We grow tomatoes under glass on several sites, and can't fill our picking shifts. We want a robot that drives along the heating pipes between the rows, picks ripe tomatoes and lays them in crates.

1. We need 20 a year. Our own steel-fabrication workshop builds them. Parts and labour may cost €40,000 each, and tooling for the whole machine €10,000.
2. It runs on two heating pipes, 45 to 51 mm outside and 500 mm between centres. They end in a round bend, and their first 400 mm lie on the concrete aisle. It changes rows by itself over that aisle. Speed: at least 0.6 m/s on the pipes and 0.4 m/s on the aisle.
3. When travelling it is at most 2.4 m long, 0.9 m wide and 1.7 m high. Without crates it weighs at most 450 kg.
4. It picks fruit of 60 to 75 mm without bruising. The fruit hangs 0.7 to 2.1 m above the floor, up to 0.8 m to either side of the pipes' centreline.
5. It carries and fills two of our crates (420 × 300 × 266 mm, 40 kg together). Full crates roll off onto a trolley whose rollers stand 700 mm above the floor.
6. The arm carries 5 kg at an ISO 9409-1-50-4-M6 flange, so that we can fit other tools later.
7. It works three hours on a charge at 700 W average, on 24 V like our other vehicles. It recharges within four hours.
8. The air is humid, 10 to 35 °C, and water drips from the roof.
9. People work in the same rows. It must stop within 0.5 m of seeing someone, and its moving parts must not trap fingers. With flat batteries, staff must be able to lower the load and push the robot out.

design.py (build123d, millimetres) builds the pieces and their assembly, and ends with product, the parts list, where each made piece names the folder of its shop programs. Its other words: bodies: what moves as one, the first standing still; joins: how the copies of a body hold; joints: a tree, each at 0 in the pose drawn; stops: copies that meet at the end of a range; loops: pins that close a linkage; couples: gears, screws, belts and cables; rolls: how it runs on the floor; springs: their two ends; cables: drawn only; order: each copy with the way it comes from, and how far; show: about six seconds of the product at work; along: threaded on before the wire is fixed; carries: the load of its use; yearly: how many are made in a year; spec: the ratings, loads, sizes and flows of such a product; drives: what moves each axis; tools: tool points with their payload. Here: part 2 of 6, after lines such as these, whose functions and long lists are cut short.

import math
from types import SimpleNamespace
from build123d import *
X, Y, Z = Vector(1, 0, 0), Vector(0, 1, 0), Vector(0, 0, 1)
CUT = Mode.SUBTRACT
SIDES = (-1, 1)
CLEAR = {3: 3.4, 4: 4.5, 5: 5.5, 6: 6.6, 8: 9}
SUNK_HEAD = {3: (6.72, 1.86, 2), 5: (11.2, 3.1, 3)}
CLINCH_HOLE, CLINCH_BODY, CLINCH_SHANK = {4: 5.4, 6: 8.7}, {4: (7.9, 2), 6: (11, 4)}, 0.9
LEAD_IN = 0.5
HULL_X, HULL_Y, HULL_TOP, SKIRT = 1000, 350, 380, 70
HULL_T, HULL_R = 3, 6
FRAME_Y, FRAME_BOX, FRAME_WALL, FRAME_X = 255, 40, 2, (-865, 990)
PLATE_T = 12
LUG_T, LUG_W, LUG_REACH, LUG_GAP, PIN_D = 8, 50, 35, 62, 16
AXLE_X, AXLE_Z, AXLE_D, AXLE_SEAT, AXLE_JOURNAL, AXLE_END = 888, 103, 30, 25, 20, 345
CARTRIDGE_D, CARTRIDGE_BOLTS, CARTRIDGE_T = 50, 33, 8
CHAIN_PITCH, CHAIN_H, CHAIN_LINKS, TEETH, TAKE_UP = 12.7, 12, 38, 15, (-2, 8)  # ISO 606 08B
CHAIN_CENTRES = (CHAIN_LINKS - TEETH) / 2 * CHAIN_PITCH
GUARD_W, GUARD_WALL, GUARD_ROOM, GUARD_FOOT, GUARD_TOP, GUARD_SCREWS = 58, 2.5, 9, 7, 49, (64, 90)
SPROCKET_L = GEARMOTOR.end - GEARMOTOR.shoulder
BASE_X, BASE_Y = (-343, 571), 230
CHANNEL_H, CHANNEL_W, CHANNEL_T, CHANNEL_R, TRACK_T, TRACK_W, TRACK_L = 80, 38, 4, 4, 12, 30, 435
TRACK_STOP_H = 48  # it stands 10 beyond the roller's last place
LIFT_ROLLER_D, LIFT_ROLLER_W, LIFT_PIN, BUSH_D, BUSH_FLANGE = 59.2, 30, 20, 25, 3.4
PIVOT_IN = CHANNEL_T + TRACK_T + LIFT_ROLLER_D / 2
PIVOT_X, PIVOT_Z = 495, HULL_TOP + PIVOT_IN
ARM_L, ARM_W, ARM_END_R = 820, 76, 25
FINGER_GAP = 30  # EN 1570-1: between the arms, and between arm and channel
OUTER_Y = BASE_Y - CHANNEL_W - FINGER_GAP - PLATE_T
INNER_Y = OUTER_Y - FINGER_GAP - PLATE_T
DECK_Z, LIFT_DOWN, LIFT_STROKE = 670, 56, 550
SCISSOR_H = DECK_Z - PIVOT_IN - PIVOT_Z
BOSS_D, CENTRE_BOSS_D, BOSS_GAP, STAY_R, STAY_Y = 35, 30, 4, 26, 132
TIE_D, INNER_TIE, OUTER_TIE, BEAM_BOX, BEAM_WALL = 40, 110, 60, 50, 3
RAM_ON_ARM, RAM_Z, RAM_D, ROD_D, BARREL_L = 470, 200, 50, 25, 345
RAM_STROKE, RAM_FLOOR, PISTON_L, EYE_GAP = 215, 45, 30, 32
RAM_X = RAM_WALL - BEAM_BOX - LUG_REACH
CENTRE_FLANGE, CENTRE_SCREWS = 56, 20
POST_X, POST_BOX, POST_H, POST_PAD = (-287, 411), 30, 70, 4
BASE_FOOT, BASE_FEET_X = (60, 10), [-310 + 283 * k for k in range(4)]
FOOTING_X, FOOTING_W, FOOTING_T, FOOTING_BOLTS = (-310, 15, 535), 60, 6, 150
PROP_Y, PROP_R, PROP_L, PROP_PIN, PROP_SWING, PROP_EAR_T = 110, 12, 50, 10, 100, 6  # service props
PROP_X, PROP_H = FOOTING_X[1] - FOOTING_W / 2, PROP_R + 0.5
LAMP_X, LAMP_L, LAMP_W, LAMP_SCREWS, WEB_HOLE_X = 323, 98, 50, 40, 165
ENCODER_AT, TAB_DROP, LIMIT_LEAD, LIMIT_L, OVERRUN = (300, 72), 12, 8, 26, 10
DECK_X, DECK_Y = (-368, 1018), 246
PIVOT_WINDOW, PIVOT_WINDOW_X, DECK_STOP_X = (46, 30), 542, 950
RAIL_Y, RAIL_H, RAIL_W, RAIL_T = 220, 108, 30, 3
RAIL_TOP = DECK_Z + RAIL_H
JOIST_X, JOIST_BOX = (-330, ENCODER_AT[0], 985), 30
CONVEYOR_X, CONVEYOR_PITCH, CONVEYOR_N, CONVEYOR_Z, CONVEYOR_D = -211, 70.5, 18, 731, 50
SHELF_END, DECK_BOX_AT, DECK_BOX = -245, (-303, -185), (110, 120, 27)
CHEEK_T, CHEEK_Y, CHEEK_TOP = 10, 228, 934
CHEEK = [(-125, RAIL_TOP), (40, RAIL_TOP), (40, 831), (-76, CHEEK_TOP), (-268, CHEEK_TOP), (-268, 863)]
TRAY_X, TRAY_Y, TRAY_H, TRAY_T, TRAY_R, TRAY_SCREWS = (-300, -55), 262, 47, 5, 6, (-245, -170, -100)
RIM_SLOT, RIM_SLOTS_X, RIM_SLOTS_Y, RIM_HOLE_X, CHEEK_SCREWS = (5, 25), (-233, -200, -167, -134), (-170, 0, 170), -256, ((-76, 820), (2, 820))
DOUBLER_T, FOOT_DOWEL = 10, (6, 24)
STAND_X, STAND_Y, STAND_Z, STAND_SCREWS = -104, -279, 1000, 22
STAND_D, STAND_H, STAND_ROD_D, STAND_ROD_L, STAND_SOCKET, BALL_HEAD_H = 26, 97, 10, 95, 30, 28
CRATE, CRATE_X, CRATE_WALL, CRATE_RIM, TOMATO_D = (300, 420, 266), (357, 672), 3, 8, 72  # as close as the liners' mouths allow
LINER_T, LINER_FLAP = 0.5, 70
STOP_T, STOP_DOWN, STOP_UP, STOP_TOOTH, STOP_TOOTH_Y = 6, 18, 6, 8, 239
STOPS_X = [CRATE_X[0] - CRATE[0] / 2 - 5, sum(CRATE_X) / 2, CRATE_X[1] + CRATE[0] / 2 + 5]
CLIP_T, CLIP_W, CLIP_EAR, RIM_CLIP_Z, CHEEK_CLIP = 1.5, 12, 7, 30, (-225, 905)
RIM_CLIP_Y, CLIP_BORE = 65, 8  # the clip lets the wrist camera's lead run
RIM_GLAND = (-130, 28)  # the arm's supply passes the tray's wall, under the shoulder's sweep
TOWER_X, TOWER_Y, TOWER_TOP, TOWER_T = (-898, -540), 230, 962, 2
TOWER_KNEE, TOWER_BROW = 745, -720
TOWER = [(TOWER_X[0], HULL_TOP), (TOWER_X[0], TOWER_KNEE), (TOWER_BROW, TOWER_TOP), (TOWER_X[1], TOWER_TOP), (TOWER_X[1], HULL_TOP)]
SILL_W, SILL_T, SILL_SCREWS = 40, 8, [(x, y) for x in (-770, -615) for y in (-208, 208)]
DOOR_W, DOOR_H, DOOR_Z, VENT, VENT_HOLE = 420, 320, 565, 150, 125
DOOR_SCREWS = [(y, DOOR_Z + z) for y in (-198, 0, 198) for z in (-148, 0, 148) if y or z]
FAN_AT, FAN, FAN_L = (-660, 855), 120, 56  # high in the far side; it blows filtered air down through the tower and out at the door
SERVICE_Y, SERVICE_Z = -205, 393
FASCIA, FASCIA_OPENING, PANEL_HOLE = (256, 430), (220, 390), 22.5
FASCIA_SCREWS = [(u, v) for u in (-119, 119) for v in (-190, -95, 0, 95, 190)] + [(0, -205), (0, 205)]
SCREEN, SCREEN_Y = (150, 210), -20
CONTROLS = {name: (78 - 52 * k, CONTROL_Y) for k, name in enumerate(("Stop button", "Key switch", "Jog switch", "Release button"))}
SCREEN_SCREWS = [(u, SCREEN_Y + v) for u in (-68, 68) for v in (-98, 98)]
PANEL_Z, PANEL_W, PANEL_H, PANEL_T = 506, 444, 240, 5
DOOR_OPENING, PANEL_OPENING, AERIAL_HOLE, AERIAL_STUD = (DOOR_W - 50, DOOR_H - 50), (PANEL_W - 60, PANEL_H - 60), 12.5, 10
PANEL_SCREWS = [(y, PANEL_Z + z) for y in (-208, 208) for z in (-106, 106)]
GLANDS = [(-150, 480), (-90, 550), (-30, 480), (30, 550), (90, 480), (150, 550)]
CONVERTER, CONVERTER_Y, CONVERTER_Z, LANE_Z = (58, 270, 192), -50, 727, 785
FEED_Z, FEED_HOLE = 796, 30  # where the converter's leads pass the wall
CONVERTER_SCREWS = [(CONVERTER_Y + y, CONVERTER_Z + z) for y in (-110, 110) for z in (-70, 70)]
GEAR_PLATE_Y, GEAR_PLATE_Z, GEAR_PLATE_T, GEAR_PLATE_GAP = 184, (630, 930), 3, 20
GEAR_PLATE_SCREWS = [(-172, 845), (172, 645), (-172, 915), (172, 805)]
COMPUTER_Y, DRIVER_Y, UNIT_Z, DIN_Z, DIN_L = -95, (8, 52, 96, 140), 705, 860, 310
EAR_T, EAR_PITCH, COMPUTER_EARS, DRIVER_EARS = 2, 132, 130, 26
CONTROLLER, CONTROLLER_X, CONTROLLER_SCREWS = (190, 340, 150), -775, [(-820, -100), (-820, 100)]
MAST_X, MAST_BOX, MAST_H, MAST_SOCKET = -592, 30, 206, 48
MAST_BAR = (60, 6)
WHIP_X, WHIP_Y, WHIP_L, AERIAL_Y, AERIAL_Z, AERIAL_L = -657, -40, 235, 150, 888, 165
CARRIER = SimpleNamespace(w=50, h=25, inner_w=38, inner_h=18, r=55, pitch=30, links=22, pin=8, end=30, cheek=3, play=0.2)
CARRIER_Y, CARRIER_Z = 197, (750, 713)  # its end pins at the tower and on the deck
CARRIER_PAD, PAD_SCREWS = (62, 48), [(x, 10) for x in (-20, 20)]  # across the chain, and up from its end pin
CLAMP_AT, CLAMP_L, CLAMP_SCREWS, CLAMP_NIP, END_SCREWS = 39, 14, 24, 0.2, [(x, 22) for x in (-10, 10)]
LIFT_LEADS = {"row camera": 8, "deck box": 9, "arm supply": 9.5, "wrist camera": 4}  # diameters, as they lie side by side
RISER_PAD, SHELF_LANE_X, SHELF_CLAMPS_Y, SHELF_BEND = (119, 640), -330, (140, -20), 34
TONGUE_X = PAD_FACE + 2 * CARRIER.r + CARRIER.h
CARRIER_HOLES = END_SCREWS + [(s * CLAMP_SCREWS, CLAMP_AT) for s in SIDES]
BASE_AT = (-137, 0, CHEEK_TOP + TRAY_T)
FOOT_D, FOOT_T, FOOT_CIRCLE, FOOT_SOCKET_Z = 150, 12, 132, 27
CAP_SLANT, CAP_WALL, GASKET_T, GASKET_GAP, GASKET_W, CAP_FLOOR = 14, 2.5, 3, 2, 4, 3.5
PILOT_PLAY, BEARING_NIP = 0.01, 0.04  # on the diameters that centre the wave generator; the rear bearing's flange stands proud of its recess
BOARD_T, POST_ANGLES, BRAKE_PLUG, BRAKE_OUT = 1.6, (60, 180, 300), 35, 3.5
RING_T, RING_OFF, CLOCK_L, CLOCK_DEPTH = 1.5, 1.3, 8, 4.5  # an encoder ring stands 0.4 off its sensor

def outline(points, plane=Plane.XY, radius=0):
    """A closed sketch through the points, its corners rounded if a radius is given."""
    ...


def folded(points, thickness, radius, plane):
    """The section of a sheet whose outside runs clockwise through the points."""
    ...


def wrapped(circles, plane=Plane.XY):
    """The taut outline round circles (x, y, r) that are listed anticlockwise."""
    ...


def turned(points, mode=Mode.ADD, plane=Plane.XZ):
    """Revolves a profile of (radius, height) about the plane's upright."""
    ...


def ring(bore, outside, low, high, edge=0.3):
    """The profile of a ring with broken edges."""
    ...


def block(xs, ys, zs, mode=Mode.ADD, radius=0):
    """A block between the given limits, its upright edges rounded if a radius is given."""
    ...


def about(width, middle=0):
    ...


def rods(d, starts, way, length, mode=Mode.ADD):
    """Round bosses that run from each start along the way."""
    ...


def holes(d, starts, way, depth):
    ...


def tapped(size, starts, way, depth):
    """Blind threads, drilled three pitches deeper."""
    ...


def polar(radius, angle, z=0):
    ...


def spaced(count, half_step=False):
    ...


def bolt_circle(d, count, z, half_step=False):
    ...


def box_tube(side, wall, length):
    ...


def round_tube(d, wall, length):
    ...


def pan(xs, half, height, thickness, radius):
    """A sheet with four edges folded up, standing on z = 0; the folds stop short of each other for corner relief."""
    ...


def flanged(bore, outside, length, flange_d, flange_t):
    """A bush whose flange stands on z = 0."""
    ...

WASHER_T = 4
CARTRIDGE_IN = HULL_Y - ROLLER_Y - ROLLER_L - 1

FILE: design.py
def make_cartridge(round_flange):
    """A flanged ball bearing unit whose spigot passes the skirt."""
    with BuildPart() as unit:
        if round_flange:
            rods(96, [(0, 0, 0)], Z, CARTRIDGE_T)
        else:
            extrude(wrapped([(CARTRIDGE_BOLTS, 0, 12), (0, 0.5, 27), (-CARTRIDGE_BOLTS, 0, 12), (0, -0.5, 27)]), CARTRIDGE_T, dir=Z)
        rods(CARTRIDGE_D, [(0, 0, 2 - CARTRIDGE_IN)], Z, CARTRIDGE_IN + CARTRIDGE_T + 2)
        holes(28.1, [(0, 0, -CARTRIDGE_IN)], Z, CARTRIDGE_IN - 3.9)
        holes(26, [(0, 0, CARTRIDGE_T)], Z, 4)
        holes(CLEAR[6], [(s * CARTRIDGE_BOLTS, 0, 0) for s in SIDES], Z, CARTRIDGE_T)
    return unit.part


def make_cartridge_ring():
    with BuildPart() as inner:
        turned(ring(AXLE_JOURNAL, 28, -CARTRIDGE_IN, -4, LEAD_IN))
    return inner.part


SPROCKET_R, CHAIN_AT = CHAIN_PITCH / 2 / math.sin(math.pi / TEETH), 10


def make_sprocket(bore, key_w, key_out):
    r = SPROCKET_R
    with BuildPart() as sprocket:
        with BuildSketch(Plane.XY.offset(CHAIN_AT)):
            Circle(r + 3)
            with PolarLocations(r + 2, TEETH):
                SlotOverall(12.7, 8.7, mode=CUT)
        extrude(amount=3.5, both=True)
        rods(2 * r - CHAIN_H, [(0, 0, 0)], Z, SPROCKET_L)
        holes(bore + 0.02, [(0, 0, 0)], Z, SPROCKET_L)
        block((0, bore / 2 + key_out), about(key_w + 0.03), (0, SPROCKET_L), CUT)
        if bore == AXLE_D:
            holes(6, [(0, 0, 28)], X, r)
    return sprocket.part


def make_chain():
    with BuildPart() as chain:
        for z in (-6.5, 4):
            for grow, mode in ((CHAIN_H / 2, Mode.ADD), (-CHAIN_H / 2, CUT)):
                extrude(wrapped([(x, 0, SPROCKET_R + grow) for x in (0, CHAIN_CENTRES)], Plane.XY.offset(z)), 2.5, dir=Z, mode=mode)
        rods(8.5, [(k * CHAIN_PITCH, s * SPROCKET_R, -4) for k in range(2, 10) for s in SIDES], Z, 8)
    return chain.part


def make_chain_guard():
    """A trough that comes up round the chain from below; its foot bears on the motor plate at z = 0, and y points down."""
    ends, room = (0, CHAIN_CENTRES + TAKE_UP[1]), SPROCKET_R + GUARD_ROOM
    with BuildPart() as guard:
        block((ends[1] + room - 2, CHAIN_CENTRES + GUARD_SCREWS[1] + 10), about(24), (0, GUARD_FOOT + GUARD_WALL), radius=4)
        for wall, mode in ((GUARD_WALL, Mode.ADD), (0, CUT)):
            with BuildSketch(Plane.XY.offset(GUARD_FOOT + GUARD_W / 2)):
                with Locations((ends[1] / 2, 0)):
                    SlotCenterToCenter(ends[1], 2 * (room + wall))
                    Rectangle(ends[1] + 2 * (room + wall), GUARD_TOP, align=(Align.CENTER, Align.MAX))
            extrude(amount=GUARD_W / 2 - GUARD_WALL + wall, both=True, mode=mode)
        for x, depth in ((0, 2 * GUARD_W), (CHAIN_CENTRES + sum(TAKE_UP) / 2, GUARD_W / 2)):
            with BuildSketch():
                with Locations((x, -GUARD_TOP / 2)):
                    SlotCenterToCenter(GUARD_TOP, AXLE_D + 8, rotation=90)
            extrude(amount=depth, mode=CUT)
        holes(CLEAR[5], [(CHAIN_CENTRES + x, 0, 0) for x in GUARD_SCREWS], Z, GUARD_FOOT + GUARD_WALL)
    return guard.part


# ---------------------------------------------------------------- Scissor lift

def channel(xs, half):
    """A track channel on the near side, open toward the middle, about the height of its pivot; the loaded flange is below."""
    low, high = -PIVOT_IN, CHANNEL_H - PIVOT_IN
    line = [(CHANNEL_W - half, low), (-half, low), (-half, high), (CHANNEL_W - half, high)]
    extrude(folded(line, CHANNEL_T, CHANNEL_R, Plane.YZ.offset(xs[0])), xs[1] - xs[0], dir=X)
    holes(LIFT_PIN + 0.3, [(PIVOT_X, -half, 0)], Y, CHANNEL_T)


def roller_x(height):
    return PIVOT_X - math.sqrt(ARM_L ** 2 - height ** 2)


# Each limit switch sees the edge of the roller axle's end as it arrives: with the deck a hand's room above its posts, and just before the ram's end
LIMITS_X = [round(roller_x(SCISSOR_H - LIFT_DOWN + rise)) + s * LIMIT_LEAD for s, rise in zip(SIDES, (LIFT_DOWN, LIFT_STROKE - OVERRUN))]


def make_near_base_channel():
    with BuildPart() as rail:
        channel(BASE_X, BASE_Y)
        holes(10, [(WEB_HOLE_X, -BASE_Y, 0), (LAMP_X, -BASE_Y, -4)], Y, CHANNEL_T)
        holes(4, [(LAMP_X + s * LAMP_SCREWS, -BASE_Y, -4) for s in SIDES], Y, CHANNEL_T)
    return rail.part


def make_far_base_channel():
    with BuildPart() as rail:
        channel(BASE_X, BASE_Y)
        holes(10, [(WEB_HOLE_X, -BASE_Y, 0)], Y, CHANNEL_T)
        holes(8, [(x, -BASE_Y, 0) for x in LIMITS_X], Y, CHANNEL_T)
        mirror(about=Plane.XZ, mode=Mode.REPLACE)
    return rail.part


def deck_channel():
    channel(DECK_X, DECK_Y)
    with BuildSketch(Plane.XZ.offset(DECK_Y)) as window:
        with Locations((PIVOT_WINDOW_X, CHANNEL_H - PIVOT_IN - CHANNEL_R - 3 * CHANNEL_T)):  # two thicknesses off the bend
            RectangleRounded(*PIVOT_WINDOW, 4, align=(Align.CENTER, Align.MAX))
    extrude(window.sketch, CHANNEL_T, dir=Y, mode=CUT)


def make_far_deck_channel():
    with BuildPart() as rail:
        deck_channel()
        holes(PANEL_HOLE, [(DECK_STOP_X, -DECK_Y, 0)], Y, CHANNEL_T)
    return rail.part


def make_near_deck_channel():
    with BuildPart() as rail:
        deck_channel()
        mirror(about=Plane.XZ, mode=Mode.REPLACE)
    return rail.part


def make_track():
    with BuildPart() as track:
        block((0, TRACK_L), about(TRACK_W), (0, TRACK_T))
    return track.part


def make_track_stop():
    with BuildPart() as stop:
        block(about(TRACK_T), about(TRACK_W), (0, TRACK_STOP_H))
    return stop.part


def make_base_foot():
    """Lies against the foot of a base channel, and spreads its load over the frame rail."""
    length, side = BASE_FOOT
    with BuildPart() as foot:
        block(about(side), about(side), about(length))
    return foot.part


def make_footing():
    with BuildPart() as footing:
        block(about(FOOTING_W), about(2 * (BASE_Y - CHANNEL_W)), (0, FOOTING_T))
        holes(CLEAR[8], [(0, s * FOOTING_BOLTS, 0) for s in SIDES], Z, FOOTING_T)
    return footing.part


def make_prop():
    """Lies flat under the roller axle's path. Swung up past the vertical, its blade stands in the axle's way and its heel bears on the footing's edge."""
    heel = [polar(reach, angle - PROP_SWING).to_tuple()[:2] for reach, angle in ((0, 0), (PROP_R, 190), (PROP_R + 5.5, 245), (PROP_R + 5.5, 270))]
    blade = [(0, -4), (PROP_L, -PROP_H), (PROP_L, 6), (0, PROP_R - 1)]
    with BuildPart() as prop:
        with BuildSketch():
            Circle(PROP_R)
            Polygon(*heel, align=None)
            Polygon(*blade, align=None)
        extrude(amount=PLATE_T / 2, both=True)
        holes(PROP_PIN + 0.2, [(0, 0, -PLATE_T)], Z, 2 * PLATE_T)
    return prop.part


def make_prop_ear():
    with BuildPart() as ear:
        with BuildSketch():
            Circle(PROP_R - 1)
            Polygon((0, -PROP_H), (34, -PROP_H), (34, -6), (3, PROP_R - 2), (0, 0), align=None)
            Circle(PROP_PIN / 2 + 0.1, mode=CUT)
        extrude(amount=PROP_EAR_T / 2, both=True)
    return ear.part


def make_end_plate(half):
    with BuildPart() as plate:
        block(about(CHANNEL_H), about(2 * half), (0, HULL_T), radius=CHANNEL_R + CHANNEL_T)
    return plate.part


BASE_BOSS_L, DECK_BOSS_L = (web - CHANNEL_T - y - PLATE_T - BOSS_GAP for web, y in ((BASE_Y, INNER_Y), (DECK_Y, OUTER_Y)))
CENTRE_BOSS_L = FINGER_GAP - BOSS_GAP


def make_boss(d, bore_d, length):
    with BuildPart() as boss:
        r, bore = d / 2, bore_d / 2
        turned([(bore + LEAD_IN, 0), (r - LEAD_IN, 0), (r, LEAD_IN), (r, length - LEAD_IN), (r - LEAD_IN, length), (bore, length), (bore, LEAD_IN)])
    return boss.part


def make_pivot_boss(length):
    return make_boss(BOSS_D, LIFT_PIN + 0.2, length)


def make_centre_boss():
    """Carries the middle pin across the finger gap."""
    return make_boss(CENTRE_BOSS_D, LIFT_PIN, CENTRE_BOSS_L)


def make_pivot_stay():
    """Ties the inner end of a base pivot boss to the footing and the end plate."""
    with BuildPart() as stay:
        block((-STAY_R, BASE_X[1] - PIVOT_X), (FOOTING_T - PIVOT_IN, STAY_R), about(LUG_T), radius=3)
        holes(BOSS_D + 0.3, [(0, 0, -LUG_T)], Z, 2 * LUG_T)
    return stay.part


def make_rest_post():
    return box_tube(POST_BOX, FRAME_WALL, POST_H)


def make_post_pad():
    with BuildPart() as pad:
        block(about(POST_BOX), about(POST_BOX), (0, POST_PAD), radius=4)
        block(about(POST_BOX - 2 * FRAME_WALL + 0.6), about(POST_BOX - 2 * FRAME_WALL + 0.6), (-12, 0), radius=3)
    return pad.part


def scissor_arm():
    """From the fixed pivot at the origin along x, widest at the middle pin."""
    extrude(wrapped([(0, 0, ARM_END_R), (ARM_L / 3, -ARM_W / 2 + 30, 30), (2 * ARM_L / 3 + 30, -ARM_W / 2 + 30, 30), (ARM_L, 0, ARM_END_R),
                     (2 * ARM_L / 3 + 30, ARM_W / 2 - 30, 30), (ARM_L / 3, ARM_W / 2 - 30, 30)]), PLATE_T / 2, both=True)
    holes(BUSH_D, [(0, 0, -PLATE_T)], Z, 2 * PLATE_T)
    holes(AXLE_SEAT + 0.3, [(ARM_L, 0, -PLATE_T)], Z, 2 * PLATE_T)


def make_inner_arm():
    with BuildPart() as arm:
        scissor_arm()
        holes(BUSH_D, [(ARM_L / 2, 0, -PLATE_T)], Z, 2 * PLATE_T)
    return arm.part


def make_outer_arm():
    with BuildPart() as arm:
        scissor_arm()
        holes(LIFT_PIN, [(ARM_L / 2, 0, -PLATE_T)], Z, 2 * PLATE_T)
        holes(6, [(ARM_L / 2, s * CENTRE_SCREWS, -PLATE_T) for s in SIDES], Z, 2 * PLATE_T)
    return arm.part


def make_cross_tube(half):
    return round_tube(TIE_D, BEAM_WALL, 2 * half)


def make_lift_beam():
    return box_tube(BEAM_BOX, BEAM_WALL, 2 * INNER_Y)


def make_roller_axle(web):
    """Welded through a pair of arms; the rollers run between its shoulders and the channels' webs."""
    end, r = web - CHANNEL_T - 2, LIFT_PIN / 2 - 0.03
    half = [(AXLE_SEAT / 2, end - LIFT_ROLLER_W + 1), (r, end - LIFT_ROLLER_W + 1), (r, end - 1), (r - 1, end), (0, end)]
    with BuildPart() as axle:
        turned([(r, -z) for r, z in reversed(half)] + half)
    return axle.part


def make_lift_roller():
    with BuildPart() as roller:
        r, bore = LIFT_ROLLER_D / 2, LIFT_PIN / 2 + 0.05
        turned([(bore + 1, 0), (r - 1, 0), (r, 1), (r, LIFT_ROLLER_W - 5), (r - 5, LIFT_ROLLER_W), (bore + 1, LIFT_ROLLER_W), (bore, LIFT_ROLLER_W - 1), (bore, 1)])
    return roller.part


def make_arm_bush():
    with BuildPart() as bush:
        flanged(LIFT_PIN + 0.15, BUSH_D + 0.06, PLATE_T, BOSS_D - 1, BUSH_FLANGE)
    return bush.part


def make_centre_pin():
    r, length = LIFT_PIN / 2 - 0.01, OUTER_Y + PLATE_T - INNER_Y + 1
    with BuildPart() as pin:
        turned([(0, -length), (r - 1, -length), (r, 1 - length), (r, 0), (CENTRE_FLANGE / 2, 0), (CENTRE_FLANGE / 2, 3.5), (CENTRE_FLANGE / 2 - LEAD_IN, 4), (0, 4)])
        holes(CLEAR[6], [(0, s * CENTRE_SCREWS, 0) for s in SIDES], Z, 4)
    return pin.part


def make_pivot_shaft(half):
    with BuildPart() as shaft:
        r = LIFT_PIN / 2
        turned([(0, -half), (r - 1, -half), (r, 1 - half), (r, half - 1), (r - 1, half), (0, half)])
        for s in SIDES:
            tapped(8, [(0, 0, s * half)], -s * Z, 16)
    return shaft.part


def make_pivot_keeper():
    with BuildPart() as keeper:
        block((-28, 18), about(34), (0, WASHER_T), radius=3)
        holes(CLEAR[8], [(0, 0, 0)], Z, WASHER_T)
    return keeper.part


def ram_eye(height):
    angle = math.asin(height / ARM_L)
    return Vector(PIVOT_X - RAM_ON_ARM * math.cos(angle), 0, PIVOT_Z + RAM_ON_ARM * math.sin(angle))


RAM_FOOT = Vector(RAM_X, 0, RAM_Z)
RAM_L = (ram_eye(SCISSOR_H) - RAM_FOOT).length
RAM_RANGE = [round((ram_eye(SCISSOR_H - LIFT_DOWN + rise) - RAM_FOOT).length - RAM_L, 1) for rise in (0, LIFT_STROKE)]
STOP_TUBE = RAM_FLOOR + PISTON_L + RAM_STROKE  # the piston lands here at the lift's full height


def make_ram_barrel():
    with BuildPart() as barrel:
        turned([(0, 10), (14, 10), (RAM_D / 2, 30), (RAM_D / 2, BARREL_L), (ROD_D / 2 + 0.05, BARREL_L), (ROD_D / 2 + 0.05, STOP_TUBE),
                (20, STOP_TUBE), (20, RAM_FLOOR), (0, RAM_FLOOR)])
        rods(36, [(0, 0.5 - LUG_GAP / 2, 0)], Y, LUG_GAP - 1)
        rods(20, [(0, RAM_D / 2 - 3, 70)], Y, 16)
        holes(PIN_D + 0.1, [(0, -LUG_GAP / 2, 0)], Y, LUG_GAP)
    return barrel.part


def make_ram_rod():
    piston = STOP_TUBE - PISTON_L - RAM_RANGE[1] - RAM_L
    with BuildPart() as rod:
        turned([(0, piston), (19.95, piston), (19.95, piston + PISTON_L), (ROD_D / 2, piston + PISTON_L), (ROD_D / 2, -12), (0, -12)])
        rods(36, [(0, 0.5 - EYE_GAP / 2, 0)], Y, EYE_GAP - 1)
        holes(PIN_D + 0.1, [(0, -EYE_GAP / 2, 0)], Y, EYE_GAP)
    return rod.part


def make_lamp():
    with BuildPart() as lamp:
        flat = LAMP_L / 2 - LAMP_W / 2
        extrude(outline([(-LAMP_L / 2, 0), (-flat, -LAMP_W / 2), (flat, -LAMP_W / 2), (LAMP_L / 2, 0), (flat, LAMP_W / 2), (-flat, LAMP_W / 2)], radius=6), 3, dir=Z)
        with BuildSketch(Plane.XY.offset(3)):
            SlotOverall(2 * LAMP_SCREWS - 10, LAMP_W - 8)
        extrude(amount=10)
        fillet(lamp.edges().group_by(Axis.Z)[-1], 7)
        holes(CLEAR[4], [(s * LAMP_SCREWS, 0, 0) for s in SIDES], Z, 3)
    return lamp.part


def make_limit_switch():
    with BuildPart() as switch:
        rods(8, [(0, 0, -CHANNEL_T)], Z, CHANNEL_T + LIMIT_L)
    return switch.part


def make_wire_tab():
    """Takes the height encoder's wire."""
    with BuildPart() as tab:
        extrude(outline([(-10, 0), (-10, -TAB_DROP - 8), (10, -TAB_DROP - 8), (10, 0)], radius=1), WASHER_T / 2, both=True)
        holes(5, [(0, -TAB_DROP, -WASHER_T)], Z, 2 * WASHER_T)
    return tab.part


def make_height_encoder():
    with BuildPart() as encoder:
        block(about(50), about(54), (0, 52), radius=5)
        rods(10, [(0, 0, 52)], Z, 10)
        holes(4, [(0, s * 18, 0) for s in SIDES], Z, 10)
    return encoder.part


# ---------------------------------------------------------------- Deck and pedestal

CONVEYOR = [CONVEYOR_X + k * CONVEYOR_PITCH for k in range(CONVEYOR_N)]


def make_near_side_rail():
    with BuildPart() as rail:
        line = [(-RAIL_Y - RAIL_W, RAIL_H), (-RAIL_Y, RAIL_H), (-RAIL_Y, 0), (-RAIL_Y - RAIL_W, 0)]
        extrude(folded(line, RAIL_T, RAIL_T, Plane.YZ.offset(DECK_X[0])), DECK_X[1] - DECK_X[0], dir=X)
        holes(CLEAR[6], [(x, -RAIL_Y, CONVEYOR_Z - DECK_Z) for x in CONVEYOR], -Y, RAIL_T)
        for x in STOPS_X:
            block(about(STOP_T + 0.6, x), about(STOP_TOOTH + 2, -STOP_TOOTH_Y), (RAIL_H - RAIL_T, RAIL_H), CUT)
    return rail.part


def make_far_side_rail():
    with BuildPart() as rail:
        add(make_near_side_rail())
        mirror(about=Plane.XZ, mode=Mode.REPLACE)
    return rail.part


def make_crate_stop():
    """Lies across the side rails with a tooth in each; it is lifted out to roll a crate off."""
    inner, outer = about(STOP_TOOTH, STOP_TOOTH_Y)
    half = [(RAIL_Y - 2, -STOP_DOWN), (RAIL_Y - 2, 0), (inner, 0), (inner, -12), (outer, -12), (outer, 0), (outer + 4, 0), (outer + 4, STOP_UP - 2), (outer + 2, STOP_UP)]
    with BuildPart() as stop:
        extrude(outline(half + [(-y, z) for y, z in reversed(half)]), STOP_T / 2, both=True)
    return stop.part


def clip_ear(bore):
    return bore / 2 + CLIP_T + CLIP_EAR


def make_cable_clip(bore):
    """A P-clip whose screw is on z and whose cable runs along x."""
    r = bore / 2 + CLIP_T
    with BuildPart() as clip:
        rods(2 * r, [(-CLIP_W / 2, clip_ear(bore), r)], X, CLIP_W)
        block(about(CLIP_W), (-6, clip_ear(bore) + 1), (0, 2 * CLIP_T))
        holes(bore + 0.1, [(-CLIP_W / 2, clip_ear(bore), r)], X, CLIP_W)
        holes(CLEAR[4], [(0, 0, 0)], Z, 2 * CLIP_T)
    return clip.part


def make_joist():
    return box_tube(JOIST_BOX, FRAME_WALL, 2 * RAIL_Y)


TONGUE_NUTS = [(TONGUE_X + RAIL_T, CARRIER_Y + y, CARRIER_Z[1] + z - RAIL_TOP) for y, z in CARRIER_HOLES]
SHELF_NUTS = [(SHELF_LANE_X + s * CLAMP_SCREWS, y, 0) for y in SHELF_CLAMPS_Y for s in SIDES]


def make_deck_shelf():
    with BuildPart() as shelf:
        block((DECK_X[0], SHELF_END), about(2 * DECK_Y), (0, RAIL_T), radius=3)
        tongue = [(TONGUE_X, CARRIER_Z[1] - RAIL_TOP), (TONGUE_X, RAIL_T), (DECK_X[0], RAIL_T)]  # folded down for the energy chain's moving end
        extrude(folded(tongue, RAIL_T, RAIL_T, Plane.XZ.offset(-CARRIER_Y)), CARRIER_PAD[0] / 2, both=True)
        holes(CLINCH_HOLE[4], TONGUE_NUTS, -X, RAIL_T)
        holes(CLINCH_HOLE[4], SHELF_NUTS, Z, RAIL_T)
        holes(CLEAR[5], [(DECK_BOX_AT[0] + s * 30, DECK_BOX_AT[1], 0) for s in SIDES], Z, RAIL_T)
    return shelf.part


def make_cheek():
    with BuildPart() as cheek:
        extrude(outline(CHEEK), CHEEK_T / 2, both=True)
        tapped(6, [(x, CHEEK_TOP, 0) for x in TRAY_SCREWS], -Y, 14)
        holes(4, [(*spot, -CHEEK_T / 2) for spot in (CHEEK_CLIP, *CHEEK_SCREWS)], Z, CHEEK_T)
    return cheek.part


FOOT_BOLTS = [Vector(*BASE_AT[:2]) + spot for spot in bolt_circle(FOOT_CIRCLE, 4, 0, True)]
FOOT_DOWELS = [polar(FOOT_CIRCLE / 2, s * 90) for s in SIDES]
STAND_SCREW_Z = TRAY_H - 16

def make_arm_tray():
    with BuildPart() as tray:
        pan(TRAY_X, TRAY_Y, TRAY_H, TRAY_T, TRAY_R)
        for x in RIM_SLOTS_X:
            block(about(RIM_SLOT[0], x), about(2 * TRAY_Y), (TRAY_H - RIM_SLOT[1], TRAY_H), CUT)
        for y in RIM_SLOTS_Y:
            block((TRAY_X[1] - TRAY_T, TRAY_X[1]), about(RIM_SLOT[0], y), (TRAY_H - RIM_SLOT[1], TRAY_H), CUT)
        holes(12, [(RIM_HOLE_X, -TRAY_Y, STAND_SCREW_Z)], Y, 2 * TRAY_Y)
        holes(CLEAR[8], FOOT_BOLTS, Z, TRAY_T)
        holes(FOOT_DOWEL[0] + 1, [spot + BASE_AT[0] * X for spot in FOOT_DOWELS], Z, TRAY_T)
        holes(CLEAR[6], [(x, s * (CHEEK_Y + CHEEK_T / 2), 0) for x in TRAY_SCREWS for s in SIDES], Z, TRAY_T)
        holes(5, [(STAND_X + s * STAND_SCREWS, -TRAY_Y, STAND_SCREW_Z) for s in SIDES], Y, TRAY_T)
        holes(4, [(TRAY_X[0], RIM_CLIP_Y, RIM_CLIP_Z)], X, TRAY_T)
        holes(16, [(TRAY_X[0], *RIM_GLAND)], X, TRAY_T)
    return tray.part


def make_doubler():
    with BuildPart() as doubler:
        block(about(130, BASE_AT[0]), about(2 * CHEEK_Y - 20), (0, DOUBLER_T), radius=10)
        holes(8, FOOT_BOLTS, Z, DOUBLER_T)
        holes(FOOT_DOWEL[0], [spot + BASE_AT[0] * X for spot in FOOT_DOWELS], Z, DOUBLER_T)
    return doubler.part


def make_conveyor_axle():
    with BuildPart() as axle:
        rods(12, [(0, 0, -RAIL_Y)], Z, 2 * RAIL_Y)
        for s in SIDES:
            holes(6, [(0, 0, s * RAIL_Y)], -s * Z, 14)
    return axle.part


def make_conveyor_roller():
    r, end = CONVEYOR_D / 2, RAIL_Y - 1
    with BuildPart() as roller:
        half = [(r - 1.2, end - 16), (6.05, end - 16), (6.05, end), (12, end), (12, end - 3), (r, end - 3)]
        turned(half + [(x, -z) for x, z in reversed(half)])
    return roller.part


def make_deck_box():
    with BuildPart() as box:
        block(about(DECK_BOX[0] - 6), about(DECK_BOX[1] - 6), (0, DECK_BOX[2]), radius=5)
        rods(14, [(3 - DECK_BOX[0] / 2, y, 13) for y in about(50)], -X, 10)
        holes(5, [(s * 30, 0, 0) for s in SIDES], Z, 10)
    return box.part


def make_deck_box_lid():
    with BuildPart() as lid:
        block(about(DECK_BOX[0]), about(DECK_BOX[1]), (DECK_BOX[2], 2 * DECK_BOX[2]), radius=5)
        fillet(lid.edges().group_by(Axis.Z)[-1], 2)
        block(about(DECK_BOX[0] - 12), about(DECK_BOX[1] - 12), (DECK_BOX[2], 2 * DECK_BOX[2] - 3), CUT, 3)
        rods(7, [(s * 30, -DECK_BOX[1] / 2, 1.5 * DECK_BOX[2]) for s in SIDES], -Y, 2)
    return lid.part


def make_stand_clamp():
    """Sits astride the tray's rim; the post stands on z = 0."""
    rim, top = -TRAY_Y - STAND_Y, CHEEK_TOP + TRAY_H - STAND_Z
    with BuildPart() as clamp:
        extrude(outline([(-32, -42), (32, -42), (32, -16), (40, -4), (17, 16), (-17, 16), (-40, -4), (-32, -16)], Plane.XZ.offset(17), 3), 17 + rim + TRAY_T + 6, dir=Y)
        block(about(90), (rim, rim + TRAY_T + 0.5), (-42, top), CUT)
        block(about(90), (rim, rim + 20), (-42, top - 8), CUT)
        holes(STAND_D + 0.5, [(0, 0, 0)], Z, 16)
        holes(CLEAR[6], [(0, 0, 0)], -Z, 8)
        holes(13, [(0, 0, -8)], -Z, 40)
        seats = [(s * STAND_SCREWS, rim, CHEEK_TOP + STAND_SCREW_Z - STAND_Z) for s in SIDES]
        holes(CLEAR[5], seats, -Y, 10)
        holes(10, [Vector(seat) - 10 * Y for seat in seats], -Y, 40)
    return clamp.part


def make_stand_post():
    r, bore = STAND_D / 2, STAND_ROD_D / 2 + 0.05
    with BuildPart() as post:
        turned([(0, 0), (r - 1, 0), (r, 1), (r, STAND_H - 3), (r - 3, STAND_H), (bore, STAND_H), (bore, STAND_H - STAND_SOCKET), (0, STAND_H - STAND_SOCKET)])
        tapped(6, [(0, 0, 0)], Z, 14)
    return post.part


def make_stand_rod():
    with BuildPart() as rod:
        rods(STAND_ROD_D, [(0, 0, 0)], Z, STAND_ROD_L)
        tapped(6, [(0, 0, STAND_ROD_L)], -Z, 12)
    return rod.part


def make_ball_head():
    with BuildPart() as head:
        turned([(0, -9), (3, -9), (3, 0), (9, 0), (10, 2), (10, 14), (5, 18), (4, 22), (11, 24), (11, BALL_HEAD_H), (3, BALL_HEAD_H), (3, BALL_HEAD_H + 6), (0, BALL_HEAD_H + 6)])
        rods(8, [(0, -8, 8)], -Y, 12)
    return head.part


def make_row_camera():
    with BuildPart() as camera:
        block(about(36), about(44), (0, 58), radius=9)
        fillet(camera.edges().group_by(Axis.Z)[-1] + camera.edges().group_by(Axis.Z)[0], 6)
        rods(20, [(0, -22, 36)], -Y, 5)
        holes(6, [(0, 0, 0)], Z, 8)
    return camera.part


def make_crate():
    w, l, h = CRATE
    wall_x, wall_y = w - 2 * CRATE_RIM, l - 2 * CRATE_RIM
    rows = (38, 94, 150, 208)
    with BuildPart() as crate:
        block(about(wall_x), about(wall_y), (0, h), radius=10)
        for low, high in ((0, 8), (63, 68), (119, 124), (176, 181), (h - 26, h)):
            block(about(w), about(l), (low, high), radius=14)
        for x in about(w - 30):
            for y in about(l - 30):
                block(about(30, x), about(30, y), (0, h), radius=14)
        block(about(wall_x - 2 * CRATE_WALL), about(wall_y - 2 * CRATE_WALL), (CRATE_WALL, h), CUT, 8)
        with BuildSketch(Plane.XZ):
            with Locations(*[(k * 17, z) for k in range(-6, 7) for z in rows if z < rows[-1] or abs(k) > 3]):
                Rectangle(9, 46)
            with Locations((0, rows[-1] + 12)):
                SlotOverall(96, 26)
        extrude(amount=l, both=True, mode=CUT)
        with BuildSketch(Plane.YZ):
            with Locations(*[(k * 21, z) for k in range(-8, 9) for z in rows]):
                Rectangle(10, 46)
        extrude(amount=w, both=True, mode=CUT)
    return crate.part


HEAP_W, HEAP_L = (side - 2 * (CRATE_RIM + CRATE_WALL) - 3 for side in CRATE[:2])


def make_liner():
    """A film bag in the crate, whose mouth hangs out over both long sides."""
    w, l, h = CRATE
    with BuildPart() as liner:
        block(about(HEAP_W + 2), about(HEAP_L + 2), (CRATE_WALL, h + 12), radius=12)
        for s in SIDES:
            drape = [(HEAP_W / 2, h + 12), (w / 2, h + 8), (w / 2 + 4, h - 10), (w / 2 + 6, h - LINER_FLAP)]
            flap = drape + [(x + LINER_T, z + LINER_T) for x, z in reversed(drape)]
            extrude(outline([(s * x, z - LINER_T) for x, z in flap], Plane.XZ), HEAP_L / 2 - 12, both=True)
        block(about(HEAP_W + 2 - 2 * LINER_T), about(HEAP_L + 2 - 2 * LINER_T), (CRATE_WALL + LINER_T, h + 20), CUT, 12 - LINER_T)
    return liner.part


def make_tomatoes():
    r, top = TOMATO_D / 2, CRATE[2] - 10
    with BuildPart() as heap:
        block(about(HEAP_W), about(HEAP_L), (CRATE_WALL + LINER_T, top), radius=30)
        with Locations(*[Pos(i * 66, j * 78, top + 18 + 5 * ((i + 1.5 + 2 * j) % 3)) for i in (-1.5, -0.5, 0.5, 1.5) for j in range(-2, 3)]):
            Sphere(r - 4)
        with Locations(*[Pos(x, y, top + 68) for x, y in ((-42, -124), (33, -122), (76, -40), (-76, 40), (20, 120))]):
            Sphere(r - 1)
    return heap.part


# ---------------------------------------------------------------- Control tower

BROW = Vector(TOWER_BROW - TOWER_X[0], 0, TOWER_TOP - TOWER_KNEE)
CONSOLE = Plane(Vector(TOWER_X[0], 0, TOWER_KNEE) + BROW / 2, x_dir=BROW, z_dir=BROW.cross(Y))
DESK = CONSOLE.offset(GASKET_GAP + TOWER_T)
TOWER_IN = TOWER_Y - TOWER_T


def make_tower_side():
    with BuildPart() as side:
        extrude(outline(TOWER, radius=TOWER_T), TOWER_T / 2, both=True)
    return side.part


def make_far_tower_side():
    with BuildPart() as side:
        add(make_tower_side())
        block(about(VENT_HOLE, FAN_AT[0]), about(VENT_HOLE, FAN_AT[1]), about(TOWER_T), CUT)
    return side.part


def make_tower_hood():
    with BuildPart() as hood:
        extrude(folded(TOWER[:4], TOWER_T, TOWER_T, Plane.XZ), TOWER_IN, both=True)
        with BuildSketch(Plane.YZ.offset(TOWER_X[0])):
            with Locations((0, DOOR_Z)):
                RectangleRounded(*DOOR_OPENING, 10)
            with Locations(*DOOR_SCREWS):
                Circle(CLINCH_HOLE[4] / 2)
        extrude(amount=TOWER_T, mode=CUT)
        with BuildSketch(CONSOLE):
            RectangleRounded(*FASCIA_OPENING, 10)
            with Locations(*FASCIA_SCREWS):
                Circle(CLINCH_HOLE[4] / 2)
        extrude(amount=-TOWER_T, mode=CUT)
        holes(12.5, [(TOWER_X[0], SERVICE_Y, SERVICE_Z)], X, TOWER_T)
        holes(CLEAR[8], [(MAST_X, 0, TOWER_TOP)], -Z, TOWER_T)
        holes(AERIAL_HOLE, [(WHIP_X, WHIP_Y, TOWER_TOP)], -Z, TOWER_T)
    return hood.part


def make_console_plate():
    """Carries the controls, and comes off to reach fuses and terminals."""
    with BuildPart() as plate:
        with BuildSketch():
            RectangleRounded(*FASCIA, 8)
            with Locations((0, SCREEN_Y)):
                RectangleRounded(SCREEN[0] - 28, SCREEN[1] - 28, 2, mode=CUT)
        extrude(amount=TOWER_T)
        for d, spots in ((CLEAR[4], FASCIA_SCREWS), (CLINCH_HOLE[4], SCREEN_SCREWS), (PANEL_HOLE, CONTROLS.values())):
            holes(d, [(u, v, 0) for u, v in spots], Z, TOWER_T)
    return plate.part


def make_mast_bar():
    with BuildPart() as bar:
        block(about(MAST_BAR[0]), about(2 * TOWER_IN), (0, MAST_BAR[1]))
        holes(CLEAR[8], [(0, 0, 0)], Z, MAST_BAR[1])
    return bar.part


PADS_AT = [(CARRIER_Y, CARRIER_Z[0]), RISER_PAD]
PAD_BOLTS = [(y + across, z + above) for y, z in PADS_AT for across, above in PAD_SCREWS]


def make_tower_back():
    with BuildPart() as back:
        with BuildSketch(Plane.YZ):
            with Locations((0, HULL_TOP)):
                Rectangle(2 * TOWER_IN, TOWER_TOP - TOWER_T - HULL_TOP, align=(Align.CENTER, Align.MIN))
            with Locations((0, PANEL_Z)):
                RectangleRounded(*PANEL_OPENING, 10, mode=CUT)
        extrude(amount=TOWER_T)
        for d, spots in ((CLINCH_HOLE[4], PANEL_SCREWS), (CLEAR[5], CONVERTER_SCREWS), (CLEAR[6], GEAR_PLATE_SCREWS), (FEED_HOLE, [(CONVERTER_Y, FEED_Z)]), (AERIAL_HOLE, [(AERIAL_Y, AERIAL_Z)])):
            holes(d, [(0, y, z) for y, z in spots], X, TOWER_T)
        holes(CLEAR[5], [(0, y, z) for y, z in PAD_BOLTS], X, TOWER_T)
    return back.part


SILL_X = (-860, TOWER_X[1] - TOWER_T)


def make_tower_sill():
    with BuildPart() as sill:
        block(SILL_X, about(SILL_W), (0, SILL_T))
        holes(6, [(x, 0, 0) for x, y in SILL_SCREWS if y > 0], Z, SILL_T)
    return sill.part


def make_tower_door():
    with BuildPart() as door:
        with BuildSketch(Plane.YZ):
            with Locations((0, DOOR_Z)):
                RectangleRounded(DOOR_W, DOOR_H, 8)
                Rectangle(VENT_HOLE, VENT_HOLE, mode=CUT)
            with Locations(*DOOR_SCREWS):
                Circle(CLEAR[4] / 2, mode=CUT)
        extrude(amount=TOWER_T)
    return door.part


def make_vent():
    """Louvres that shed water, before a filter mat; four barbs catch behind the door."""
    inside = VENT_HOLE - 0.4
    with BuildPart() as vent:
        block(about(VENT), about(VENT), (0, 6), radius=6)
        block(about(inside), about(inside), (-18, 0))
        for s in SIDES:
            for y in about(60):
                barb = [(inside / 2, -TOWER_T), (VENT_HOLE / 2 + 0.6, -TOWER_T), (inside / 2, -TOWER_T - 6)]
                extrude(outline([(s * x, z) for x, z in barb], Plane.XZ.offset(y)), 6, both=True)
        block(about(inside - 4), about(inside - 4), (-18, 0), CUT)
        for k in range(-4, 5):
            extrude(outline([(12 * k - 1, 0), (12 * k + 5, 0), (12 * k - 1, 6), (12 * k - 7, 6)], Plane.YZ), inside / 2 - 4, both=True, mode=CUT)
    return vent.part


def make_filter_fan():
    """The same louvres and mat, with an axial fan behind them."""
    with BuildPart() as fan:
        add(make_vent())
        block(about(VENT_HOLE - 0.4), about(VENT_HOLE - 0.4), (-20, -18))
        block(about(FAN), about(FAN), (-FAN_L, -20), radius=6)
        holes(FAN - 4, [(0, 0, -18)], -Z, FAN_L - 18)
        rods(48, [(0, 0, -24)], -Z, FAN_L - 24)
        for size in ((FAN, 5), (5, FAN)):
            block(about(size[0]), about(size[1]), (-FAN_L, 4 - FAN_L))
    return fan.part


def make_cover_gasket(outside, opening, screws):
    """Drawn free; under its cover it is squeezed by a third."""
    with BuildPart() as gasket:
        with BuildSketch():
            RectangleRounded(*outside, 8)
            RectangleRounded(*opening, 10, mode=CUT)
            with Locations(*screws):
                Circle(CLEAR[4] / 2, mode=CUT)
        extrude(amount=GASKET_T)
    return gasket.part


def make_console_gasket():
    return make_cover_gasket(FASCIA, FASCIA_OPENING, FASCIA_SCREWS)


def make_door_gasket():
    return make_cover_gasket((DOOR_W, DOOR_H), DOOR_OPENING, [(y, z - DOOR_Z) for y, z in DOOR_SCREWS])


def make_panel_gasket():
    return make_cover_gasket((PANEL_W, PANEL_H), PANEL_OPENING, [(y, z - PANEL_Z) for y, z in PANEL_SCREWS])


def make_gland_panel():
    with BuildPart() as panel:
        with BuildSketch(Plane.YZ):
            with Locations((0, PANEL_Z)):
                RectangleRounded(PANEL_W, PANEL_H, 6)
        extrude(amount=PANEL_T)
        holes(CLEAR[4], [(0, y, z) for y, z in PANEL_SCREWS], X, PANEL_T)
        holes(16, [(0, y, z) for y, z in GLANDS], X, PANEL_T)
    return panel.part


COMPUTER_HOLES, DRIVER_HOLES = [(y, z) for y in about(COMPUTER_EARS) for z in about(EAR_PITCH)], list(zip(about(DRIVER_EARS), about(EAR_PITCH)))
UNIT_SCREWS = [(COMPUTER_Y + y, UNIT_Z + z) for y, z in COMPUTER_HOLES] + [(middle + y, UNIT_Z + z) for middle in DRIVER_Y for y, z in DRIVER_HOLES]
RAIL_SCREWS = [(y, DIN_Z) for y in about(DIN_L - 20)]


def make_gear_plate():
    with BuildPart() as plate:
        with BuildSketch(Plane.YZ):
            with Locations((0, GEAR_PLATE_Z[0])):
                RectangleRounded(2 * GEAR_PLATE_Y, GEAR_PLATE_Z[1] - GEAR_PLATE_Z[0], 5, align=(Align.CENTER, Align.MIN))
        extrude(amount=GEAR_PLATE_T)
        for d, spots in ((CLINCH_HOLE[6], GEAR_PLATE_SCREWS), (CLINCH_HOLE[4], UNIT_SCREWS + RAIL_SCREWS), (FEED_HOLE, [(CONVERTER_Y, FEED_Z)])):
            holes(d, [(0, y, z) for y, z in spots], X, GEAR_PLATE_T)
    return plate.part


def make_din_rail(length):  # EN 60715 top hat, 35 x 7.5
    with BuildPart() as rail:
        half = [(0, 13.5), (6.5, 13.5), (6.5, 17.5), (7.5, 17.5), (7.5, 12.5), (1, 12.5)]
        extrude(outline([(-x, z) for x, z in half] + [(-x, -z) for x, z in reversed(half)], Plane.XZ), length / 2, both=True)
        holes(CLEAR[4], [(0, y, 0) for y in about(length - 20)], -X, 1)
    return rail.part


def make_din_unit(width):
    with BuildPart() as unit:
        half = [(-4.5, 45), (-50, 45), (-50, 22), (-68, 22)]
        foot = [(-7.5, 17.5), (-6.5, 17.5), (-6.5, 16.9), (-4.5, 18)]
        extrude(outline(foot + half + [(x, -z) for x, z in reversed(foot + half)], Plane.XZ), width / 2, both=True)
    return unit.part


def make_computer():
    with BuildPart() as computer:
        block((-170, 0), about(160), about(120), radius=4)
        for k in range(-4, 5):
            block((-170, 0), about(8, 16 * k), (50, 60), CUT)
        block((-EAR_T, 0), about(160), about(EAR_PITCH + 12))
        holes(CLEAR[4], [(0, y, z) for y, z in COMPUTER_HOLES], -X, EAR_T)
    return computer.part


def make_servo_driver():
    with BuildPart() as driver:
        block((-100, 0), about(42), about(120), radius=3)
        block((-90, -40), about(14), (-70, -60))
        block((-EAR_T, 0), about(38), about(EAR_PITCH + 12))
        holes(CLEAR[4], [(0, y, z) for y, z in DRIVER_HOLES], -X, EAR_T)
    return driver.part


def make_arm_controller():
    with BuildPart() as controller:
        block(about(CONTROLLER[0]), about(CONTROLLER[1]), (0, CONTROLLER[2]), radius=6)
        rods(20, [(CONTROLLER[0] / 2, y, 100) for y in (-150, -30, 90)], X, 8)
        holes(6, [(x - CONTROLLER_X, y, 0) for x, y in CONTROLLER_SCREWS], Z, 12)
    return controller.part


def make_converter():
    deep, wide, high = CONVERTER
    with BuildPart() as converter:
        block((0, deep - 22), about(wide), about(high))
        block((0, deep), about(wide), about(4))
        with Locations(*[(deep - 11, 0, k * 11.75) for k in range(-8, 9) if k]):
            Box(22, wide, 4)
        holes(5, [(0, y - CONVERTER_Y, z - CONVERTER_Z) for y, z in CONVERTER_SCREWS], X, 10)
    return converter.part


def make_screen():
    with BuildPart() as screen:
        block(about(SCREEN[0]), about(SCREEN[1]), (0, 5), radius=5)
        block(about(SCREEN[0] - 30), about(SCREEN[1] - 30), (-30, 0), radius=3)
        block(about(SCREEN[0] - 34), about(SCREEN[1] - 34), (4, 5), CUT)
        holes(CLEAR[4], [(u, v - SCREEN_Y, 0) for u, v in SCREEN_SCREWS], Z, 5)
    return screen.part


MAST_SECTION = [Vector(x, y).rotate(Axis.Z, turn).to_tuple()[:2] for turn in spaced(4)
                for x, y in ((15, -14), (15, -4), (13, -4), (13, -6), (11, -6), (8, -3), (8, 3), (11, 6), (13, 6), (13, 4), (15, 4), (15, 14))]


def make_mast():  # 30 x 30 slot profile
    with BuildPart() as mast:
        extrude(outline(MAST_SECTION), MAST_H, dir=Z)
        tapped(8, [(0, 0, 0)], Z, 20)
        tapped(8, [(0, 0, MAST_H)], -Z, 20)
    return mast.part


HEAD_T, HEAD_SCREWS = 14, 47


def make_mast_head():
    with BuildPart() as head:
        block(about(MAST_BOX + 12), about(MAST_BOX + 12), (-MAST_SOCKET, HEAD_T), radius=5)
        block(about(130), about(MAST_BOX + 12), (HEAD_T - 6, HEAD_T), radius=5)
        extrude(outline([(-38, HEAD_T - 6), (38, HEAD_T - 6), (20, -14), (-20, -14)], Plane.XZ), 4, both=True)
        block(about(MAST_BOX + 0.5), about(MAST_BOX + 0.5), (-MAST_SOCKET, 0), CUT)
        holes(CLEAR[8], [(0, 0, 0)], Z, HEAD_T)
        holes(17, [(0, 0, 4)], Z, HEAD_T)
        holes(CLEAR[4], [(s * HEAD_SCREWS, 0, 0) for s in SIDES], Z, HEAD_T)
    return head.part


def make_mast_camera():
    with BuildPart() as camera:
        with BuildSketch(Plane.XZ):
            RectangleRounded(124, 26, 9, align=(Align.CENTER, Align.MIN))
        extrude(amount=15, both=True)
        holes(11, [(x, -15, 13) for x in (-47, -18, 18, 47)], Y, 1.5)
        holes(4, [(s * HEAD_SCREWS, 0, 0) for s in SIDES], Z, 7)
    return camera.part


def make_whip():
    with BuildPart() as whip:
        turned([(0, -AERIAL_STUD), (6, -AERIAL_STUD), (6, 0), (15, 0), (15, 5), (5, 14), (4, 34), (1.5, 40), (1.5, 90), (4, 92), (4, 125), (1.5, 127), (1.5, WHIP_L), (0, WHIP_L)])
    return whip.part


def make_aerial():
    with BuildPart() as aerial:
        turned([(0, -AERIAL_STUD), (6, -AERIAL_STUD), (6, 0), (42, 0), (42, 8), (34, 16), (12, 22), (7, 40), (9, 55), (5, 85), (2, 92), (2, AERIAL_L), (0, AERIAL_L)])
    return aerial.part


# ---------------------------------------------------------------- Energy chain

def lead_lane(name):
    """How far a lead lies from the middle of the chain and of the clamps."""
    sizes, k = list(LIFT_LEADS.values()), list(LIFT_LEADS).index(name)
    gap = (CARRIER.inner_w - sum(sizes)) / (len(sizes) + 1)
    return sum(sizes[:k]) + (k + 1) * gap + (sizes[k] - CARRIER.inner_w) / 2


def make_chain_end():
    """The chain's end bracket bears on z = 0; its eyes lie on y = 0, and the chain hangs toward -y."""
    c = CARRIER
    half, heel = c.w / 2 + c.cheek, c.h / 2 + 1
    with BuildPart() as end:
        block(about(2 * half), (0, c.end), (0, c.h))
        rods(c.h, [(-half, 0, c.h / 2)], X, 2 * half)
        block(about(c.w + c.play), about(2 * c.end), ((c.h - c.inner_h) / 2, c.h), CUT)
        block(about(c.w + c.play), about(2 * heel), (0, c.h), CUT)
        holes(c.pin + c.play, [(-half, 0, c.h / 2)], X, 2 * half)
        holes(CLEAR[4], END_SCREWS, Z, c.h)
    return end.part


def make_chain_pad():
    """Stands the chain and its leads off the tower's back, clear of the gland panel."""
    with BuildPart() as pad:
        block(about(CARRIER_PAD[0]), (0, CARRIER_PAD[1]), (-PLATE_T, 0), radius=3)
        holes(4, CARRIER_HOLES, -Z, PLATE_T)
        holes(5, PAD_SCREWS, -Z, PLATE_T)
    return pad.part


def make_cable_clamp():
    """One of two like halves; its grooves are a little under half a lead deep, so that the pair grips each jacket."""
    with BuildPart() as half:
        block(about(CARRIER_PAD[0]), about(CLAMP_L), (0, CARRIER.h / 2), radius=2)
        for name, d in LIFT_LEADS.items():
            holes(d, [(lead_lane(name), -CLAMP_L / 2, CARRIER.h / 2 + CLAMP_NIP)], Y, CLAMP_L)
        holes(CLEAR[4], [(s * CLAMP_SCREWS, 0, 0) for s in SIDES], Z, CARRIER.h / 2)
    return half.part


# ---------------------------------------------------------------- Arm joints

def port_plane(m):
    return Plane((m.port, 0, m.centre), x_dir=Z, z_dir=X)


def cap_plane(m, above=0):
    return Plane(Pos(0, 0, m.end + above) * Rot(0, -CAP_SLANT, 0))


SUNK, RIM_LEAD_IN = 0.3, 0.3


def radial_seats(m):
    """Where the countersunk screws of a mouth sit: z points out of the wall, the mouth's face is z = 0."""
    return [Plane(polar(m.rebate / 2 - SUNK, angle, -m.spigot_l / 2), z_dir=polar(1, angle)).location for angle in spaced(m.count, True)]


def make_mouth(m):
    """What is cut from a mouth that takes a spigot: bore, lead-in, the seam ring's rebate, countersinks and the hole for the spigot's dowel."""
    size, r = m.radial[0], m.spigot / 2
    head, hole = SUNK_HEAD[size][0] / 2, CLEAR[size] / 2
    with BuildPart() as cutter:
        turned([(0, -m.spigot_l), (r, -m.spigot_l), (r, -LEAD_IN), (r + LEAD_IN, 0), (0, 0)])
        turned([(m.rebate / 2, -m.spigot_l - 1), (m.d / 2 + 1, -m.spigot_l - 1), (m.d / 2 + 1, 0), (m.rebate / 2, 0)])
        rods(m.clock[0] + 0.1, [(m.clock[1], 0, -m.spigot_l)], -Z, CLOCK_DEPTH)
        for seat in radial_seats(m):
            axis = Plane(seat)
            turned([(0, -8), (hole, -8), (hole, hole - head), (head + SUNK, SUNK), (0, SUNK)], plane=Plane(axis.origin, x_dir=axis.x_dir, z_dir=-axis.y_dir))
    return cutter.part


def spigot_holes(m):
    """The screw ring's threads, and the seat of the dowel that clocks the spigot."""
    holes(m.clock[0], [(m.clock[1], 0, -m.spigot_l)], Z, CLOCK_DEPTH)
    for angle in spaced(m.count, True):
        holes(m.radial[0], [polar(m.spigot / 2, angle, -m.spigot_l / 2)], -polar(1, angle), (m.spigot - m.hollow) / 2 + 1)


def make_housing_skin(m, stock=0):
    """Barrel and port, blended, before the ends are cut."""
    with BuildPart() as skin:
        rods(m.d, [(0, 0, -20)], Z, m.end + 60)
        with Locations(Plane((0, 0, m.centre), x_dir=Z, z_dir=X)):
            Cylinder(m.port_d / 2, m.port + stock, align=(Align.CENTER, Align.CENTER, Align.MIN))
        fillet([e for e in skin.edges() if e.geom_type not in (GeomType.LINE, GeomType.CIRCLE)], m.blend)
    return skin.part


def bearing_seat(m):  # fit M7
    return m.bearing[1] - 0.01


def housing_bores(m):
    """From the output end: (diameter, height of its floor) for seal, gear, stator, windings and rear bearing, all bored in one set-up."""
    return [(m.seal_d, m.seal[1]), (m.gear_d, m.front), (m.stator_d, m.stator[1]), (m.stator_d - 6, m.rear), (bearing_seat(m), m.wall)]


def rim_recess(m):
    """Diameter and floor of the recess in which the brake clamps the rear bearing's flange."""
    return m.rim[0] + 0.5, m.wall - m.rim[1] + BEARING_NIP


def duct_span(m):
    return m.centre - m.duct[0] / 2 + 1, m.centre + m.relief / 2 - 2


def make_housing(m):
    with BuildPart() as housing:
        add(make_housing_skin(m))
        split(bisect_by=Plane.XY.offset(1), keep=Keep.TOP)
        split(bisect_by=cap_plane(m), keep=Keep.BOTTOM)
        profile, top = [(0, 1)], 1
        for d, floor in housing_bores(m):
            lead = LEAD_IN * (d in (m.seal_d, m.stator_d))
            profile += [(d / 2 + lead, top)] + [(d / 2, top + lead)] * bool(lead) + [(d / 2, floor)]
            top = floor
        turned(profile + [(m.room / 2, m.wall), (m.room / 2, m.end + 30), (0, m.end + 30)], CUT)
        seat, (recess, floor) = bearing_seat(m) / 2, rim_recess(m)
        turned([(0, floor - RIM_LEAD_IN), (seat, floor - RIM_LEAD_IN), (seat + RIM_LEAD_IN, floor), (recess / 2, floor), (recess / 2, m.wall), (0, m.wall)], CUT)
        add(port_plane(m) * make_mouth(m), mode=CUT)
        holes(m.relief, [(m.d / 2 + 1, 0, m.centre)], X, m.port)
        with BuildSketch(Plane((m.duct[1], 0, sum(duct_span(m)) / 2), x_dir=Z, z_dir=X)):  # cable duct
            SlotOverall(duct_span(m)[1] - duct_span(m)[0], m.duct[0])
        extrude(amount=m.port, mode=CUT)
        holes(m.lead[0], [(m.lead[1], 0, m.wall)], -Z, m.wall - m.stator[1] + 0.5)  # motor leads
        tapped(m.gear_screw[0], bolt_circle(m.gear_circle, m.count, m.front, True), Z, m.gear_screw[1] - m.front + m.gear[0] + 1.5)
        tapped(3, [polar(m.post_r, angle, m.wall) for angle in POST_ANGLES], -Z, 6)
    return housing.part


def seal_floor(m):
    """The floor of the output flange's pocket, whose seal keeps the gear's grease out of the hollow shaft."""
    return m.gear[0] - m.inner_seal[2] - 1


def make_output_flange(m):
    r, pilot, pocket, socket, hole = m.spigot / 2 - 0.02, m.spline / 2 - 0.02, m.inner_seal[1] / 2, m.tube / 2 - 0.02, m.tube / 2 - 1
    top, low = m.gear[0] - 0.5, -m.spigot_l
    with BuildPart() as flange:
        turned([(m.hollow / 2, low), (r - LEAD_IN, low), (r, low + LEAD_IN), (r, 0), (m.land / 2, 0), (m.land / 2, m.seal[1] - LEAD_IN),
                (m.land / 2 - LEAD_IN, m.seal[1]), (m.race / 2 - 1, m.seal[1]), (m.race / 2 - 1, m.out_z), (pilot, m.out_z), (pilot, top - 0.3), (pilot - 0.3, top),
                (pocket + 0.3, top), (pocket, top - 0.3), (pocket, seal_floor(m)), (socket + 0.3, seal_floor(m)), (socket, seal_floor(m) - 0.3),
                (socket, m.floor + 1), (hole, m.floor + 1), (hole, m.floor + 0.3), (hole + 0.3, m.floor), (m.hollow / 2, m.floor)])
        holes(CLEAR[m.out_screw[0]], bolt_circle(m.out_circle, m.count, m.floor), Z, m.out_z - m.floor)
        spigot_holes(m)
    return flange.part


def make_cable_bush(m):
    with BuildPart() as bush:
        flanged(m.tube - 4.2, m.tube - 2.1, 5, m.tube + 2, 1.5)
    return bush.part


def make_tube_bush(m):
    """Sits in the board and centres the far end of the cable tube."""
    bore, seat, flange = m.tube / 2 + 0.04, m.tube / 2 + 1.03, m.tube / 2 + 1.7
    with BuildPart() as bush:
        turned([(bore + 0.3, -0.6), (seat - 0.3, -0.6), (seat, 0), (seat, BOARD_T), (flange, BOARD_T), (flange, BOARD_T + 0.8), (bore, BOARD_T + 0.8), (bore, -0.3)])
    return bush.part


def spring_floor(m):
    return m.front - m.bearing[2] - m.preload


def make_front_flange(m):
    """The front bearing slides in its seat, on a wave spring; seat and pilot are turned in one chucking, and the flange is gauged and paired with its housing."""
    r, seat, low = (m.gear_d - PILOT_PLAY) / 2, (m.bearing[1] + PILOT_PLAY) / 2, spring_floor(m)
    hub = low - m.shaft_seal - 1.5
    with BuildPart() as flange:
        turned([(m.lip / 2 + 0.3, hub), (seat + 2.5, hub), (seat + 3, hub + LEAD_IN), (seat + 3, m.gear[1]), (r, m.gear[1]), (r, m.front - LEAD_IN), (r - LEAD_IN, m.front),
                (seat + 0.3, m.front), (seat, m.front - 0.3), (seat, low), (m.lip / 2, low), (m.lip / 2, hub + 0.3)])
        holes(CLEAR[m.gear_screw[0]], bolt_circle(m.gear_circle, m.count, m.gear[1], True), Z, m.front)
    return flange.part
